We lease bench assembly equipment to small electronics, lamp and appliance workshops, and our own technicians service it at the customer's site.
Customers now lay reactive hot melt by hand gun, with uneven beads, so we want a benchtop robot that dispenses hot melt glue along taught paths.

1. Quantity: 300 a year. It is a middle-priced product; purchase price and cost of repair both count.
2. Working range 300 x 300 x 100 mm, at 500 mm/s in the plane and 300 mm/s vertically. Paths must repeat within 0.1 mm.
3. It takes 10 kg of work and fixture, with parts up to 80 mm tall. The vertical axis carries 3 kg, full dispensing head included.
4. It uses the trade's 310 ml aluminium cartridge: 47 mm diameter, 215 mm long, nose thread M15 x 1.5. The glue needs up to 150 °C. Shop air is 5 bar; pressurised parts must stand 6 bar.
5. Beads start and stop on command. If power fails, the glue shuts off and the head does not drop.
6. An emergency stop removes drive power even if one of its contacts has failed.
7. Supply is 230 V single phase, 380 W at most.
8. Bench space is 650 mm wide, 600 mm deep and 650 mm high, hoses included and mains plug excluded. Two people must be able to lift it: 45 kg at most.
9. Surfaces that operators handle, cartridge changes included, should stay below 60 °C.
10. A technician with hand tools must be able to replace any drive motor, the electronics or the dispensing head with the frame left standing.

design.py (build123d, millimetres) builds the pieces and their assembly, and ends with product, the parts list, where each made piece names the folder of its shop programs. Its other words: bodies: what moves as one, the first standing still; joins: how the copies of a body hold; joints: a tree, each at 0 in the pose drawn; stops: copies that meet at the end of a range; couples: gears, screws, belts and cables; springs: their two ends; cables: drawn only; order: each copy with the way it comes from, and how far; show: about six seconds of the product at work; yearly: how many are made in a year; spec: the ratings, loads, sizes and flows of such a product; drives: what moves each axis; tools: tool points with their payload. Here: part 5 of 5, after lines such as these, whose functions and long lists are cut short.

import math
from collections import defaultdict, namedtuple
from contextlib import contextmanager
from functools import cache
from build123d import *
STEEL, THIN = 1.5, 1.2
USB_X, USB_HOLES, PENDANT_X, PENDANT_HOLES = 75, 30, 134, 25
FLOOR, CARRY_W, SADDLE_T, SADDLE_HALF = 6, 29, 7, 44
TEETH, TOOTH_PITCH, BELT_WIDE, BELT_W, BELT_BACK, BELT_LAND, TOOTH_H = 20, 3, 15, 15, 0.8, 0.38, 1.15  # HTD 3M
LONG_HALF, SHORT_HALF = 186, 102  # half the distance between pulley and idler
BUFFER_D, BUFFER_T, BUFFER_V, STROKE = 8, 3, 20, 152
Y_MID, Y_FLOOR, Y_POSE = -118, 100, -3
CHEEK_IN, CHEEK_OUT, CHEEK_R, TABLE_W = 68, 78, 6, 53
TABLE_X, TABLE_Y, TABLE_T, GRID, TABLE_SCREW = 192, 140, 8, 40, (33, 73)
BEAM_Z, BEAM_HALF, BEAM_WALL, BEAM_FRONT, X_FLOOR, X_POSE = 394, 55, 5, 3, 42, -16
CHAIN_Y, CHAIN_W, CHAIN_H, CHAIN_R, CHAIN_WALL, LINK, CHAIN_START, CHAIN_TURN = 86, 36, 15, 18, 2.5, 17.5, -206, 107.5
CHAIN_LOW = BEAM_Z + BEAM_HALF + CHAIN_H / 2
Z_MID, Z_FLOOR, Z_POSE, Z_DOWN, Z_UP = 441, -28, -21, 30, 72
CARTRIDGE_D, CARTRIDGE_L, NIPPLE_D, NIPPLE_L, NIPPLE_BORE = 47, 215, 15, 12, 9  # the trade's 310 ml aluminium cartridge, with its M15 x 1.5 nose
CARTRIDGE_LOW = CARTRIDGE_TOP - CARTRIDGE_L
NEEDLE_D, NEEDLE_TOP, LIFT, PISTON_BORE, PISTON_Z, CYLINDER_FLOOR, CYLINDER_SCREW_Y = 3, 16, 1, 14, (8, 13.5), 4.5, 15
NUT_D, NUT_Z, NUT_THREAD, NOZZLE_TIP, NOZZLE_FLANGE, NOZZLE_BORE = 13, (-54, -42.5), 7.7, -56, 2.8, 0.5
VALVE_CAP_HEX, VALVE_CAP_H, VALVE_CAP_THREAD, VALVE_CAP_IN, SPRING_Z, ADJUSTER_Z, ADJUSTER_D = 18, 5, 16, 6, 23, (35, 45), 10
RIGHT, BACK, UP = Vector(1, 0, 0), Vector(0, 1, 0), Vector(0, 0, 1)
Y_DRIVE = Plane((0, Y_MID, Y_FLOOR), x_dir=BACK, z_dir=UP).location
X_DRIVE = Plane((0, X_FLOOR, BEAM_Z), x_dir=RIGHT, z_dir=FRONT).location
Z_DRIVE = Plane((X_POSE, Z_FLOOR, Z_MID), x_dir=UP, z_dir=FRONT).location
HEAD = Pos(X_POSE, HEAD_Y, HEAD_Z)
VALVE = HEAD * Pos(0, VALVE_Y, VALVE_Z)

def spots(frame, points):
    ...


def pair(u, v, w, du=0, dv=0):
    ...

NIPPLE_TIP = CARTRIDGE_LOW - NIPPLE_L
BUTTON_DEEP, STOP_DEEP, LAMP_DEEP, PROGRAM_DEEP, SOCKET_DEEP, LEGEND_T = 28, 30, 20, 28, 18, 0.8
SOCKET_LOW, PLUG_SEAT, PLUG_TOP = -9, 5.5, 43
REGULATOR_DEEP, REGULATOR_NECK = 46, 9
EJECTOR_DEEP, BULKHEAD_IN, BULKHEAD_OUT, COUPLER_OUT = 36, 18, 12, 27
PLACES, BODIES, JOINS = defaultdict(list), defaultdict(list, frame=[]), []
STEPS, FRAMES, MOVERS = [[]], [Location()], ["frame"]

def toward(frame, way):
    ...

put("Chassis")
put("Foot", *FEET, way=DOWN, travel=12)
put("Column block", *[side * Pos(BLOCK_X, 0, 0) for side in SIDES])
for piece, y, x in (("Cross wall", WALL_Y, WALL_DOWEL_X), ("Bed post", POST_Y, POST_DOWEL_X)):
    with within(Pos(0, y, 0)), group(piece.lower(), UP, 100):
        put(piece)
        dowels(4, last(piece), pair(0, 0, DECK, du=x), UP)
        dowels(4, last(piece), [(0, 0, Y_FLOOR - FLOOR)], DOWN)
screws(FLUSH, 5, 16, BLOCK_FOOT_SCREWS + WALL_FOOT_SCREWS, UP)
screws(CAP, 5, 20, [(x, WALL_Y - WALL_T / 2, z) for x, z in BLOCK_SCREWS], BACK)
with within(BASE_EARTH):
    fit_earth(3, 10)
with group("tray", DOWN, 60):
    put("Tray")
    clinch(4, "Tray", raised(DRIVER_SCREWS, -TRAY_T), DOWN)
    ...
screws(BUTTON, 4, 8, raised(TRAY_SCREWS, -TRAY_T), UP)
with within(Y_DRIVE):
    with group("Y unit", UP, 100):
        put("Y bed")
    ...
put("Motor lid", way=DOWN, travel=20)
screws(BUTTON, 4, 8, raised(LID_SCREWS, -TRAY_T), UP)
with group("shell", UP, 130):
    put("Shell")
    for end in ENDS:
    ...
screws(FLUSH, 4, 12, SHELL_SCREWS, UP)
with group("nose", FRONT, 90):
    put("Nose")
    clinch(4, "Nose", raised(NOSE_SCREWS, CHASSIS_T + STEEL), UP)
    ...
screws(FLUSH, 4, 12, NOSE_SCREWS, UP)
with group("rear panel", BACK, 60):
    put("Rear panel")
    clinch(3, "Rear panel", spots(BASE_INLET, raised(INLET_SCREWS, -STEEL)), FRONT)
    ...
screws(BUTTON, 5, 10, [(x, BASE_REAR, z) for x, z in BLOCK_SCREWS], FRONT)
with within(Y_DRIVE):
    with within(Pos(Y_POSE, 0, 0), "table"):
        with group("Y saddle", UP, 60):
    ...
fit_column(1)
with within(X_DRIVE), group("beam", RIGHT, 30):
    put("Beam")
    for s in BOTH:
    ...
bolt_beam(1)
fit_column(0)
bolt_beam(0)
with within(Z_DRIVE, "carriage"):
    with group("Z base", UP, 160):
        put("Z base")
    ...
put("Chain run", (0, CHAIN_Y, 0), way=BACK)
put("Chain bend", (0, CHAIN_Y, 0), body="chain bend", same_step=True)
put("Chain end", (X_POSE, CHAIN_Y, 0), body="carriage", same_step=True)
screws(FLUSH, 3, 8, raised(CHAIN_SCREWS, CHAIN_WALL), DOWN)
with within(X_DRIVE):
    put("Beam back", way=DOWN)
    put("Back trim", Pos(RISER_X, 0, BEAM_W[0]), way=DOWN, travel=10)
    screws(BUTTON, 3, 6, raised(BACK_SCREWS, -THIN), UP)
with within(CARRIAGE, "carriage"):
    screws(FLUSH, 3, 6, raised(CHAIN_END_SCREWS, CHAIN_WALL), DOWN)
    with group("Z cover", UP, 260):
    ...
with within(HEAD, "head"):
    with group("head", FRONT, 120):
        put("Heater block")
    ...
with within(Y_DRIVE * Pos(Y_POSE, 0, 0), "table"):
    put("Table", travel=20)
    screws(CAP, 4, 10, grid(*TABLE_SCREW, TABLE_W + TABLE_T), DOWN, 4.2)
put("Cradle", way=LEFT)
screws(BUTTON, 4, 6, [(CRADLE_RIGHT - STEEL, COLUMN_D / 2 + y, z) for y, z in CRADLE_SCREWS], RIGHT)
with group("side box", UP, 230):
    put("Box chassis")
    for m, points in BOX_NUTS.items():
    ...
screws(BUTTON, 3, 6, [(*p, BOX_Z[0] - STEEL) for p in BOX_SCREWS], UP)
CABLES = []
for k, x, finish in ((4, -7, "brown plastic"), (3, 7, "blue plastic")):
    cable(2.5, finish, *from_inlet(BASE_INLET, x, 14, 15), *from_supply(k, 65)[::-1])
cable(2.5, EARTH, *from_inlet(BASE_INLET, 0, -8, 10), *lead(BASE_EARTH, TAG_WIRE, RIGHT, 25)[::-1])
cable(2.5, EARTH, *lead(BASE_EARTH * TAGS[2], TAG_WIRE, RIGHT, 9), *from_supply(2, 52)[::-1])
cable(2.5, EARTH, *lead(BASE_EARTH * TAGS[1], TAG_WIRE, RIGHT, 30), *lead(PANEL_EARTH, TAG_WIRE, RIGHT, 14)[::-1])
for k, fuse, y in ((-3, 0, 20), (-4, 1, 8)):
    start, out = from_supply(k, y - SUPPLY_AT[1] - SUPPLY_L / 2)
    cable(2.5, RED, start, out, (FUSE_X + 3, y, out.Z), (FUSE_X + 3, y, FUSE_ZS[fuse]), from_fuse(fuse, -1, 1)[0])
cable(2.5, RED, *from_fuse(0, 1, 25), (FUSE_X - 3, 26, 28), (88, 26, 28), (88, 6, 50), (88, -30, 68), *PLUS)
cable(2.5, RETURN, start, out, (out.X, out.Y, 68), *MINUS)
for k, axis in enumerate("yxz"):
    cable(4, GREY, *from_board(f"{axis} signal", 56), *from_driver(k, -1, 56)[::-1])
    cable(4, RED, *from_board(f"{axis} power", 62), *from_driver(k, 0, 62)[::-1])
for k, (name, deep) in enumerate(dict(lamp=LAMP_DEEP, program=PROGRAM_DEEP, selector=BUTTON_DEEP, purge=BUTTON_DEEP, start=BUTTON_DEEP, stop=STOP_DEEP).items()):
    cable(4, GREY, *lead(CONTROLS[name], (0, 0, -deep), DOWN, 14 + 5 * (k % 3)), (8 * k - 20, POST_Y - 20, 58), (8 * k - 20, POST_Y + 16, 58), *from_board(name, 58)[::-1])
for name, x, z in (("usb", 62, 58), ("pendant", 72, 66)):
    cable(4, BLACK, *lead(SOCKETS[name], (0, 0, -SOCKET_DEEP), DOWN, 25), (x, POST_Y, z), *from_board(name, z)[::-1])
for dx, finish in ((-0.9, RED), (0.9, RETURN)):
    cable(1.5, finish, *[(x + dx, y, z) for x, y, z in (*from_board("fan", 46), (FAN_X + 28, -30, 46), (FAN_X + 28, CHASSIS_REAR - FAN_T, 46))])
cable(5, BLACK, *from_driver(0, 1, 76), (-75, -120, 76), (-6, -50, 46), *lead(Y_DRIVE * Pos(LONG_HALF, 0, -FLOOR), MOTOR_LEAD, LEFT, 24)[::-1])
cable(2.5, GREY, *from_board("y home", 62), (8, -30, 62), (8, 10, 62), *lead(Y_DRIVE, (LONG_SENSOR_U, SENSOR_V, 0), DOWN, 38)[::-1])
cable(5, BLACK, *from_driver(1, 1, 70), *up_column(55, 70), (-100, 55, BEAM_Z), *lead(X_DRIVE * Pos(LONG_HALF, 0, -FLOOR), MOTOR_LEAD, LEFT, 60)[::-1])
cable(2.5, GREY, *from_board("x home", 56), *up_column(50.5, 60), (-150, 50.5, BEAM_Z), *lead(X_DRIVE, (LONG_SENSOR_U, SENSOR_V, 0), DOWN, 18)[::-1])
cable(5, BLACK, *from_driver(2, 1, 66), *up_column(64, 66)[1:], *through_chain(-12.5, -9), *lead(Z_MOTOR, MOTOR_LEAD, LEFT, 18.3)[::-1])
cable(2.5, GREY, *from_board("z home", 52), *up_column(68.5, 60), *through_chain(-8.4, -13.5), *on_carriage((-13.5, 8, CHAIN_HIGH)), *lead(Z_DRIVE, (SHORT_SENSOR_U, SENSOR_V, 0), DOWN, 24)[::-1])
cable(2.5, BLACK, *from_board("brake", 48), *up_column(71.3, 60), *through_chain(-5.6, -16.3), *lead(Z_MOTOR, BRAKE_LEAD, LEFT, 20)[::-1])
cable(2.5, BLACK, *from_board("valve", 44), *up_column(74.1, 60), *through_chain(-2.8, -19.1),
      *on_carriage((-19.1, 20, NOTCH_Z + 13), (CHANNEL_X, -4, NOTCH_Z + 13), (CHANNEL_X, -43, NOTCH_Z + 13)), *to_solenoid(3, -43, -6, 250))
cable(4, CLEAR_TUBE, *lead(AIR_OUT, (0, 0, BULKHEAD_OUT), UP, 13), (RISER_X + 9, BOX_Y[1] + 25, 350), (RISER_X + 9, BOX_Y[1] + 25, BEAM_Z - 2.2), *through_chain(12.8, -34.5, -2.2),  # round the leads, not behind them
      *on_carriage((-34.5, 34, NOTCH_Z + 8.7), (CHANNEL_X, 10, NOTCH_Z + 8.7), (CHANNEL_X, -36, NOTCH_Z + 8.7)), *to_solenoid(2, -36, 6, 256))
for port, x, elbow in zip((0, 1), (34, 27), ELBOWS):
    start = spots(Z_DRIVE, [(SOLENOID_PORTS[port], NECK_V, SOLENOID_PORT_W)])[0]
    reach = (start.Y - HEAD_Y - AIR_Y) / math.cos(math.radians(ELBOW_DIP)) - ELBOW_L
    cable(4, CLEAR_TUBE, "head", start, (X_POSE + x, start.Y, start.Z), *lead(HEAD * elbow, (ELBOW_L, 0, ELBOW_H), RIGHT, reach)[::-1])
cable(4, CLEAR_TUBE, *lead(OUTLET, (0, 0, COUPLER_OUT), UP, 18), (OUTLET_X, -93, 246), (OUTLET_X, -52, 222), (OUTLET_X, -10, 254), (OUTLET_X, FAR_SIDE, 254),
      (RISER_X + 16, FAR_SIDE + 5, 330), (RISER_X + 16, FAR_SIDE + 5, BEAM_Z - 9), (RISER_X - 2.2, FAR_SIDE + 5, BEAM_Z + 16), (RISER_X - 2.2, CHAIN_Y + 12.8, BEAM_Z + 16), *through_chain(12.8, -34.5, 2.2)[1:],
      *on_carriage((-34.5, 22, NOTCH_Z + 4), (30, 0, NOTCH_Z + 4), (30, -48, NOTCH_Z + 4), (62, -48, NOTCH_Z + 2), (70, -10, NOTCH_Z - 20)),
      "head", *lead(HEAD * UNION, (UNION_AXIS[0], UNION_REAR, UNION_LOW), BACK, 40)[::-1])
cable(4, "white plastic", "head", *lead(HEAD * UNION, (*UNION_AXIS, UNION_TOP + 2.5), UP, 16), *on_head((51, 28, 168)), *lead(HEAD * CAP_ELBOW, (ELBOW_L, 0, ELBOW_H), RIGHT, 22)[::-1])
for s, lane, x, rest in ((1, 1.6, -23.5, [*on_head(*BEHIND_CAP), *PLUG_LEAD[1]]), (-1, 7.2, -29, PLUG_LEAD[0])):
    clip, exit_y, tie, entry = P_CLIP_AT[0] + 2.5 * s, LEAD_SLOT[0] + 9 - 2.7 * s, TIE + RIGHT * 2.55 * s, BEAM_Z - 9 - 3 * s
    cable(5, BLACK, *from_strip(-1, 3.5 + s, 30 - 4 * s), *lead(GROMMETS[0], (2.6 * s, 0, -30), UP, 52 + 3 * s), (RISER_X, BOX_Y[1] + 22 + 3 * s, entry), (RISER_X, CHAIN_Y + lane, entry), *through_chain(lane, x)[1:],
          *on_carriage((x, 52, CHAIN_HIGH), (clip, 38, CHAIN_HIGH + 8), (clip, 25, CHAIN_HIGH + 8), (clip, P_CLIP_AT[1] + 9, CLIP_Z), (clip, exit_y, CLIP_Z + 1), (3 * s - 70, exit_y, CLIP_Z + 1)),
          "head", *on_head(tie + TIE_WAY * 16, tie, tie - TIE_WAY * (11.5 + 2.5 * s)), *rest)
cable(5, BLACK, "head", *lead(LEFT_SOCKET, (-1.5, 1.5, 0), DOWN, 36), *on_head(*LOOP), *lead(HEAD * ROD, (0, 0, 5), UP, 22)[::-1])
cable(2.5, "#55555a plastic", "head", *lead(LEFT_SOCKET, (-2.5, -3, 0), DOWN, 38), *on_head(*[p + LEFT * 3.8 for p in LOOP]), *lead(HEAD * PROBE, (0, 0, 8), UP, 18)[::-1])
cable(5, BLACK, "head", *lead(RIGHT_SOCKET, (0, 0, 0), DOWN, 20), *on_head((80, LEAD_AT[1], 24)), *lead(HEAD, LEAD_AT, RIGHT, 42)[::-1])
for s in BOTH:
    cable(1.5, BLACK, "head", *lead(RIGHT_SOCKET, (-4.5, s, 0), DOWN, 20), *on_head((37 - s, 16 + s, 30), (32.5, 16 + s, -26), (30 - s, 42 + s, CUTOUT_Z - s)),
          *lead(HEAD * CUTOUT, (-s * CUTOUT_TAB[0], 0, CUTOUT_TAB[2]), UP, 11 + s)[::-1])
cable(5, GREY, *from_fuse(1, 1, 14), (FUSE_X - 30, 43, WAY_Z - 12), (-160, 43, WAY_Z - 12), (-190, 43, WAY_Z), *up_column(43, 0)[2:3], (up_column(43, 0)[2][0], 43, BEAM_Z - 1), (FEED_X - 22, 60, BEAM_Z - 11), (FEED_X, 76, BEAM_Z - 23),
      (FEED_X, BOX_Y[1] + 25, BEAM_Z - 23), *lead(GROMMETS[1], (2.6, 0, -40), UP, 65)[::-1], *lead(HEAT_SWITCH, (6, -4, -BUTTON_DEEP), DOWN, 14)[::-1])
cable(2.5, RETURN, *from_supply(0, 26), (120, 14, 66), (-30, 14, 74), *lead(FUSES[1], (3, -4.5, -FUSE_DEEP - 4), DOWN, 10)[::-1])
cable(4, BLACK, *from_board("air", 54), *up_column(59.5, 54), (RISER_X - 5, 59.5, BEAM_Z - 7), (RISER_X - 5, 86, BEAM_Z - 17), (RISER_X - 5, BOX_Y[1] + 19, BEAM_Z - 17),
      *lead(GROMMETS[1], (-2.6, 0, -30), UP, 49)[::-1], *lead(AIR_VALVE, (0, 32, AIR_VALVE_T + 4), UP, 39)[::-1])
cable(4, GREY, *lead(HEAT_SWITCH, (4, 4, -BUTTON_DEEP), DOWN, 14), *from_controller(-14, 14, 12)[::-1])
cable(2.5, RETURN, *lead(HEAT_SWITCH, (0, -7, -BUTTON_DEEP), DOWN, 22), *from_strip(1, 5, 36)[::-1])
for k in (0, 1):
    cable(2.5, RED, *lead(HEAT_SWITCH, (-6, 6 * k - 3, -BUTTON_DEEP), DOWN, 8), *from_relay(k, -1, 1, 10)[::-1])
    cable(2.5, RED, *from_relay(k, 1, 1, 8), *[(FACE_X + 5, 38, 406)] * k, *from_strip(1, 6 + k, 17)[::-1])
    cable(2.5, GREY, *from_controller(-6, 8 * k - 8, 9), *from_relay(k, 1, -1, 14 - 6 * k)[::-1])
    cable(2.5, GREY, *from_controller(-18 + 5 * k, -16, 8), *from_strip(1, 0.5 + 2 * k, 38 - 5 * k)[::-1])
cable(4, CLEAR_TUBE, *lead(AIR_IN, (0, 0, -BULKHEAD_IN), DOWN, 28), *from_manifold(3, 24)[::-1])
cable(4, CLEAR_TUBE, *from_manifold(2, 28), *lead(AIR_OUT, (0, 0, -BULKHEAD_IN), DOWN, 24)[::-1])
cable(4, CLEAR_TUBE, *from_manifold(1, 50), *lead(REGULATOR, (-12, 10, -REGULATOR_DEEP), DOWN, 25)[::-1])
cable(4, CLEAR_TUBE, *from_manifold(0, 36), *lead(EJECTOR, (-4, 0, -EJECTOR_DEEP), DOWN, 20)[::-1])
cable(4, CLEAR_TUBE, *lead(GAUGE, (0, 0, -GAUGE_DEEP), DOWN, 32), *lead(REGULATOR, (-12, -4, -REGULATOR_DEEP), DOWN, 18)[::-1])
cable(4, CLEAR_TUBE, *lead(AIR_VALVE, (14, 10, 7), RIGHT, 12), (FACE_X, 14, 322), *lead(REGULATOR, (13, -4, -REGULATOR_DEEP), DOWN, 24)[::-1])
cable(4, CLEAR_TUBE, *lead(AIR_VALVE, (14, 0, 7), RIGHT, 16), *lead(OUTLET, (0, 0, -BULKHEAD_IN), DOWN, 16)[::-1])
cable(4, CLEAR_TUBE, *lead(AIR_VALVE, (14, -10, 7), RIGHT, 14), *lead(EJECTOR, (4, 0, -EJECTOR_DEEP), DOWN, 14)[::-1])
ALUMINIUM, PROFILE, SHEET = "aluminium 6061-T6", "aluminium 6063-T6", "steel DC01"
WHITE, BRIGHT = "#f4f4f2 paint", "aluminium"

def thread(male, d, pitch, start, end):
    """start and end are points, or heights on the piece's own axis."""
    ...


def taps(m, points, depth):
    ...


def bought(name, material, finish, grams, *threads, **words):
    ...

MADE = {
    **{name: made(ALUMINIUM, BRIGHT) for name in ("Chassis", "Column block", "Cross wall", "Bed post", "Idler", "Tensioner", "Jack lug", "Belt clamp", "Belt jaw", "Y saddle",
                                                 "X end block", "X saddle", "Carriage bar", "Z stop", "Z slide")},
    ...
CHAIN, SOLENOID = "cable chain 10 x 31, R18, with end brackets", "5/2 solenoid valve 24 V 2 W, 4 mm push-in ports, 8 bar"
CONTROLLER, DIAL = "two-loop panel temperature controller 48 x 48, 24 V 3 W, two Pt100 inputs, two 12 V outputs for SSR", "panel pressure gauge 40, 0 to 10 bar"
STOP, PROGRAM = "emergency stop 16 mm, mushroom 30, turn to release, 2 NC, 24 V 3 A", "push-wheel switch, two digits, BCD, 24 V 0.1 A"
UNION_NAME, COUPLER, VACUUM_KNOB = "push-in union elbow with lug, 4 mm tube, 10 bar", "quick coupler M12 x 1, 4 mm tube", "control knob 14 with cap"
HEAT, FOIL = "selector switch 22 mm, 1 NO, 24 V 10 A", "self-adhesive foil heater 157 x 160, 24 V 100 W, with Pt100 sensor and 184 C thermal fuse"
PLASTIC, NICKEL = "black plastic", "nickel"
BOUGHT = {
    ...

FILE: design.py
    "Emergency stop": bought(STOP, "PA6", PLASTIC, 14, thread(True, 16, 1, LEGEND_T, -12)),
    "Stop head": bought(STOP, "PA6", "#dc1e32 plastic", 8),
    "Stop legend": bought("yellow legend plate 44, for 16 mm", "PC", "#f6dc28 plastic", 1),
    "USB socket": bought("USB A panel socket, 5 V", "PVC", "#c4c4c4 plastic", 9, *taps(3, pair(0, 0, 0, du=USB_HOLES / 2), -8)),
    "Pendant socket": bought("D-sub 9 panel connector, 24 V 1 A", "steel DC01", NICKEL, 8, *taps(3, pair(0, 0, 0, du=PENDANT_HOLES / 2), -4)),
    "Solenoid valve": bought(SOLENOID, "PA6-GF30", PLASTIC, 30),
    "Solenoid end": bought(SOLENOID, ALUMINIUM, BRIGHT, 4),
    "Union": bought(UNION_NAME, "PBT-GF30", "white plastic", 4),
    "Union collar": bought(UNION_NAME, "acetal (POM)", "#7d86e0 plastic", 1),
    "Elbow": bought("metal push-in elbow M5, 4 mm tube, swivelling, 10 bar, 180 C", "brass C360", NICKEL, 8, thread(True, 5, 0.8, 0, -3.5)),
    "Cartridge heater": bought("cartridge heater 6 x 30 with lead sleeve, 24 V 70 W", "stainless steel 304", "stainless steel", 5),
    "Thermal cut-out": bought("ceramic bimetal disc thermostat, 170 C, opens when hot, 10 A", "stainless steel 304", "stainless steel", 8),
    "Probe": bought("Pt100 temperature sensor 3 x 20", "stainless steel 304", "stainless steel", 2),
    "Barrel heater": bought(FOIL, "silicone", "#b5482a plastic", 18),
    "Barrel probe": bought(FOIL, "stainless steel 304", "stainless steel", 0.6),
    "Thermal fuse": bought(FOIL, "copper", "tin", 0.8),
    "Lagging": bought("self-adhesive aerogel felt 1 x 160 x 160, 200 C", "felt", "white plastic", 6),
    "Glue cartridge": bought("aluminium cartridge of PUR hot melt, 310 ml, 47 x 215, nose M15 x 1.5", ALUMINIUM, BRIGHT, 360, thread(True, NIPPLE_D, 1.5, CARTRIDGE_LOW, NIPPLE_TIP)),
    **{name: bought(f"GX16 panel socket, {pins} pins, 125 V 5 A", "zinc", NICKEL, 8, thread(True, 16, 1, 0, 11.5)) for name, pins in (("Head socket", 4), ("Barrel socket", 6))},
    **{name: bought(f"GX16 cable plug, {pins} contacts, 125 V 5 A", "zinc", NICKEL, 16, thread(False, 16, 1, PLUG_SEAT, 11.5)) for name, pins in (("Head plug", 4), ("Barrel plug", 6))},
    "Socket nut": bought("panel nut M16 x 1, thin", "brass C360", NICKEL, 2, thread(False, 16, 1, 0, 2.5)),
    "Temperature controller": bought(CONTROLLER, "PC-ABS V0", "#e6e6e6 plastic", 130),
    "Display": bought(CONTROLLER, "PC", "#2a1c1e plastic", 2),
    "Key": bought(CONTROLLER, "PC", PLASTIC, 0.2),
    "Heater relay": bought("panel SSR for heaters, 24 V DC 10 A, 12 V input", "PBT-GF30", PLASTIC, 95),
    "Air valve": bought("3/2 solenoid valve 24 V 2 W, 4 mm push-in ports, 8 bar", ALUMINIUM, BRIGHT, 60),
    "Regulator": bought("panel air regulator 0.5 to 7 bar, 4 mm push-in ports", ALUMINIUM, BRIGHT, 110, thread(True, 20, 1, -STEEL, REGULATOR_NECK)),
    "Regulator nut": bought("regulator's panel nut M20 x 1", "acetal (POM)", "#b4b4b4 plastic", 5, thread(False, 20, 1, 0, 8)),
    "Regulator knob": bought("regulator's knob 28", "acetal (POM)", "#bcbcbc plastic", 9),
    "Gauge": bought(DIAL, "stainless steel 304", "chrome", 55, thread(True, 41, 1, 0, -12)),
    "Gauge dial": bought(DIAL, ALUMINIUM, "#e2e6f2 paint", 2),
    "Gauge hand": bought(DIAL, ALUMINIUM, "black paint", 0.2),
    "Vacuum ejector": bought("panel vacuum ejector with needle valve, 4 mm push-in ports", "brass C360", NICKEL, 40, thread(True, 10, 1, -STEEL, 5)),
    "Vacuum knob": bought(VACUUM_KNOB, "ABS", PLASTIC, 2),
    "Vacuum cap": bought(VACUUM_KNOB, "ABS", "#eab21c plastic", 0.3),
    "Bulkhead": bought("push-in bulkhead union M12 x 1, 4 mm tube, 10 bar", "brass C360", NICKEL, 14, thread(True, 12, 1, 0, -BULKHEAD_IN)),
    "Coupler": bought(COUPLER, "brass C360", NICKEL, 26, thread(True, 12, 1, 0, -BULKHEAD_IN)),
    "Coupler sleeve": bought(COUPLER, "acetal (POM)", PLASTIC, 1),
    "Terminal strip": bought("terminal strip, 8 poles, 250 V 10 A, finger-safe", "PA6 V0", "white plastic", 24),
    "Air manifold": bought("push-in manifold, four ports for 4 mm tube, 10 bar", "PBT-GF30", PLASTIC, 14),
    "Hood trim": bought("edge trim for 1.2 sheet, silicone, 100 long", "silicone", "white plastic", 0.5),
    "Back trim": bought("edge trim for 1.2 sheet, silicone, 170 long", "silicone", "white plastic", 0.8),
    "Cable tie": bought("cable tie 2.5 x 100, natural", "PA6", "white plastic", 0.3),
    "Black cable tie": bought("cable tie 2.5 x 100, black", "PA6", PLASTIC, 0.3),
    "Cable clip": bought("nylon P-clip 10 mm, 10 wide, M4, black", "PA6", PLASTIC, 0.85, flexible=True),
    "Grommet": bought("rubber grommet 16 x 11.5 x 1.5", "rubber", "black rubber", 2),
}

# The ranges run from buffer to buffer; the controller keeps the work 2 within them on X and Y, and 1 on Z
AXES = [  # joint, on, moves, frame, half the belt's span, range, speed, motor, rotor, belt
    ("y", "frame", "table", Y_DRIVE, LONG_HALF, [-STROKE - Y_POSE, STROKE - Y_POSE], 500, "Motor-1", "Motor rotor-1", "Long belt-1"),
    ("x", "frame", "carriage", X_DRIVE, LONG_HALF, [-STROKE - X_POSE, STROKE - X_POSE], 500, "Motor-2", "Motor rotor-2", "Long belt-2"),
    ("z", "carriage", "head", Z_DRIVE, SHORT_HALF, [-Z_DOWN, Z_UP], 300, "Brake motor-1", "Brake motor rotor-1", "Short belt-1"),
]
JOINTS, COUPLES, DRIVES = [], [], []
for k, (name, on, moves, frame, half, limits, speed, motor, rotor, belt) in enumerate(AXES, 1):
    JOINTS.append({"name": name, "type": "slide", "on": on, "moves": moves, "at": list(spots(frame, [(0, 0, CARRY_W)])[0]), "axis": toward(frame, RIGHT), "range": limits})
    JOINTS += [{"name": f"{name} {wheel}", "type": "hinge", "on": on, "moves": f"{name} {wheel}", "at": list(spots(frame, [(u, 0, BELT_W)])[0]), "axis": toward(frame, UP)}
               for wheel, u in (("rotor", half), ("idler", -half))]
    COUPLES += [{"follows": f"{name} rotor", "drive": name, "ratio": -360 / (TEETH * TOOTH_PITCH), "between": [f"Pulley-{k}", f"Belt jaw-{k}"], "belt": belt},
                {"follows": f"{name} idler", "drive": f"{name} rotor", "between": [f"Idler-{k}", f"Pulley-{k}"], "belt": belt}]
    DRIVES.append({"joint": name, "by": [motor, rotor], "rated": 60, "peak": 125, "speed": speed, "brake": name == "z"})  # 0.57 N m at full speed and 1.2 N m at rest, on a radius of 9.55


def in_valve(z):
    return list(spots(VALVE, [(0, 0, z)])[0])


def bead(x, y):
    return {"move": {"x": x, "y": y}, "seconds": 0.8}


product = {
    "name": "Benchtop hot melt dispensing robot",
    "yearly": 300,
    "pieces": {**{name: {"folder": name.lower().replace(" ", "_"), **entry} for name, entry in MADE.items()}, **BOUGHT},
    "bodies": dict(BODIES),
    "joins": JOINS,
    "joints": JOINTS + [
        {"name": "chain bend", "type": "slide", "on": "frame", "moves": "chain bend", "at": [CHAIN_TURN, CHAIN_Y, CHAIN_LOW], "axis": [1, 0, 0], "range": [end / 2 for end in AXES[1][5]]},
        {"name": "needle", "type": "slide", "on": "head", "moves": "needle", "at": in_valve(0), "axis": [0, 0, 1], "range": [0, LIFT]},
    ],
    "couples": COUPLES + [{"follows": "chain bend", "drive": "x", "ratio": 0.5, "cable": True}],
    "stops": [{"joint": name, "at": at, "between": [mover, f"Buffer-{k}"]} for (name, *_, limits, _, _, _, _), mover, buffers in
              zip(AXES, ("Y saddle-1", "X saddle-1", "Belt clamp-3"), ((3, 1), (7, 5), (9, 10))) for at, k in zip(limits, buffers)] + [
        {"joint": "needle", "at": 0, "between": ["Needle-1", "Valve seat-1"]},
        {"joint": "needle", "at": LIFT, "between": ["Needle-1", "Stroke adjuster-1"]},
    ],
    "springs": [{"copy": "Valve spring-1", "from": ["needle", in_valve(PISTON_Z[1])], "to": ["head", in_valve(SPRING_Z)]}],
    "drives": DRIVES + [{"joint": "needle", "by": ["Valve cylinder-1", "Piston-1"], "rated": 73, "peak": 88, "speed": 100}],  # 5 and 6 bar on the piston
    "tools": [{"on": "Table-1", "at": [0, Y_MID + Y_POSE, Y_FLOOR + TABLE_W + TABLE_T], "payload_kg": 10},
              {"on": "Nozzle-1", "at": in_valve(NOZZLE_TIP), "payload_kg": 3}],
    # Electrics
    # 230 V, 1.7 A: fused inlet of the base > supply; its earth goes to the chassis' stud and on to the supply and the rear panel. No mains leaves the base.
    # 24 V, 14.6 A: supply > two fuses of 8 A in the rear panel, one for the motion board (6 A) and one for the side box (7.2 A).
    # On the board a self-resetting fuse of 1 A feeds all thin leads: fan, lamp, home sensors, pendant, the 5 V converter for the controller, and both contacts of the emergency stop.
    # Each contact holds one of two relays in series, which feed the three drivers (2.8 A a phase, 1.7 A drawn each); one also feeds the Z brake, the other both solenoids.
    # The controller reads both contacts and both relays, charges the drivers through 47 ohms, and closes the relays again only on Start.
    # Each driver takes step, direction and enable from the board, and reaches its motor by a four-core cable of 0.5 mm2; X by the left column, Z on through the chain.
    # Brake (0.17 A), the valve's solenoid and the side box's air valve (0.08 A each) have an output and a two-core cable each. Without power the brake holds and the needle shuts.
    # The brake's coil is quenched at 36 V and closes in about 10 ms; 4700 uF behind a diode keep the Z driver holding for about 45 ms.
    # Home sensors, selector, buttons and program switch go to the board's inputs, each by its own cable. The steppers run without encoders.
    # The board's plugs are keyed by series and pin count: stop VH 4, brake VH 3, solenoids VH 2, USB PH 4, panel switches PH 2, program XH 9, pendant XH 5, drivers' signals XH 4, sensors XH 3, fan and lamp XH 2.
    # Side box: two cores of 1 mm2 > heat switch > two-loop temperature controller, and two solid state relays > terminal strip > two cables through the chain > plugs.
    # Left plug, four pins: the block's heater (2.9 A) and probe. Right plug, six pins: the barrel's heater (4.2 A) with its thermal fuse, its probe, and the block's cut-out, which lies in series with the block's heater.
    # Air, 5 bar: inlet of the side box > manifold > the valve's solenoid > either side of the piston. Manifold > regulator > air valve > outlet > cap of the barrel.
    # Manifold > ejector, which empties the barrel through the air valve's exhaust.
    "cables": CABLES,
    "order": STEPS[0],
    "show": [
        {"move": {"x": -40, "y": -45, "z": -Z_DOWN + 1}, "seconds": 0.8},
        {"move": {"needle": LIFT}, "seconds": 0.2},
        bead(70, -45), bead(70, 45), bead(-40, 45), bead(-40, -45),
        {"move": {"needle": 0}, "seconds": 0.2},
        {"move": {"z": Z_UP - 20}, "seconds": 0.5},
        {"move": {"x": 0, "y": -140}, "seconds": 0.7},
        {"move": {"y": 0, "z": 0}, "seconds": 0.7},
    ],
    "spec": {
        "grams": 38000,
        "volts": 230,
        "watts": 380,
        "hot": {"Cartridge heater-1": 150, "Barrel heater-1": 150},
        "flows": [{"of": "hot melt glue", "bar": 5, "in": list(spots(HEAD, [(0, 0, NIPPLE_TIP + 2)])[0]), "out": in_valve(NOZZLE_TIP + 0.5), "open": {"needle": LIFT}, "shut": {"needle": 0}, "bore": NOZZLE_BORE}],
        "loads": [{"in": "Barrel sleeve-1", "bar": 6}, {"on": "Table-1", "newtons": 100}],
    },
}
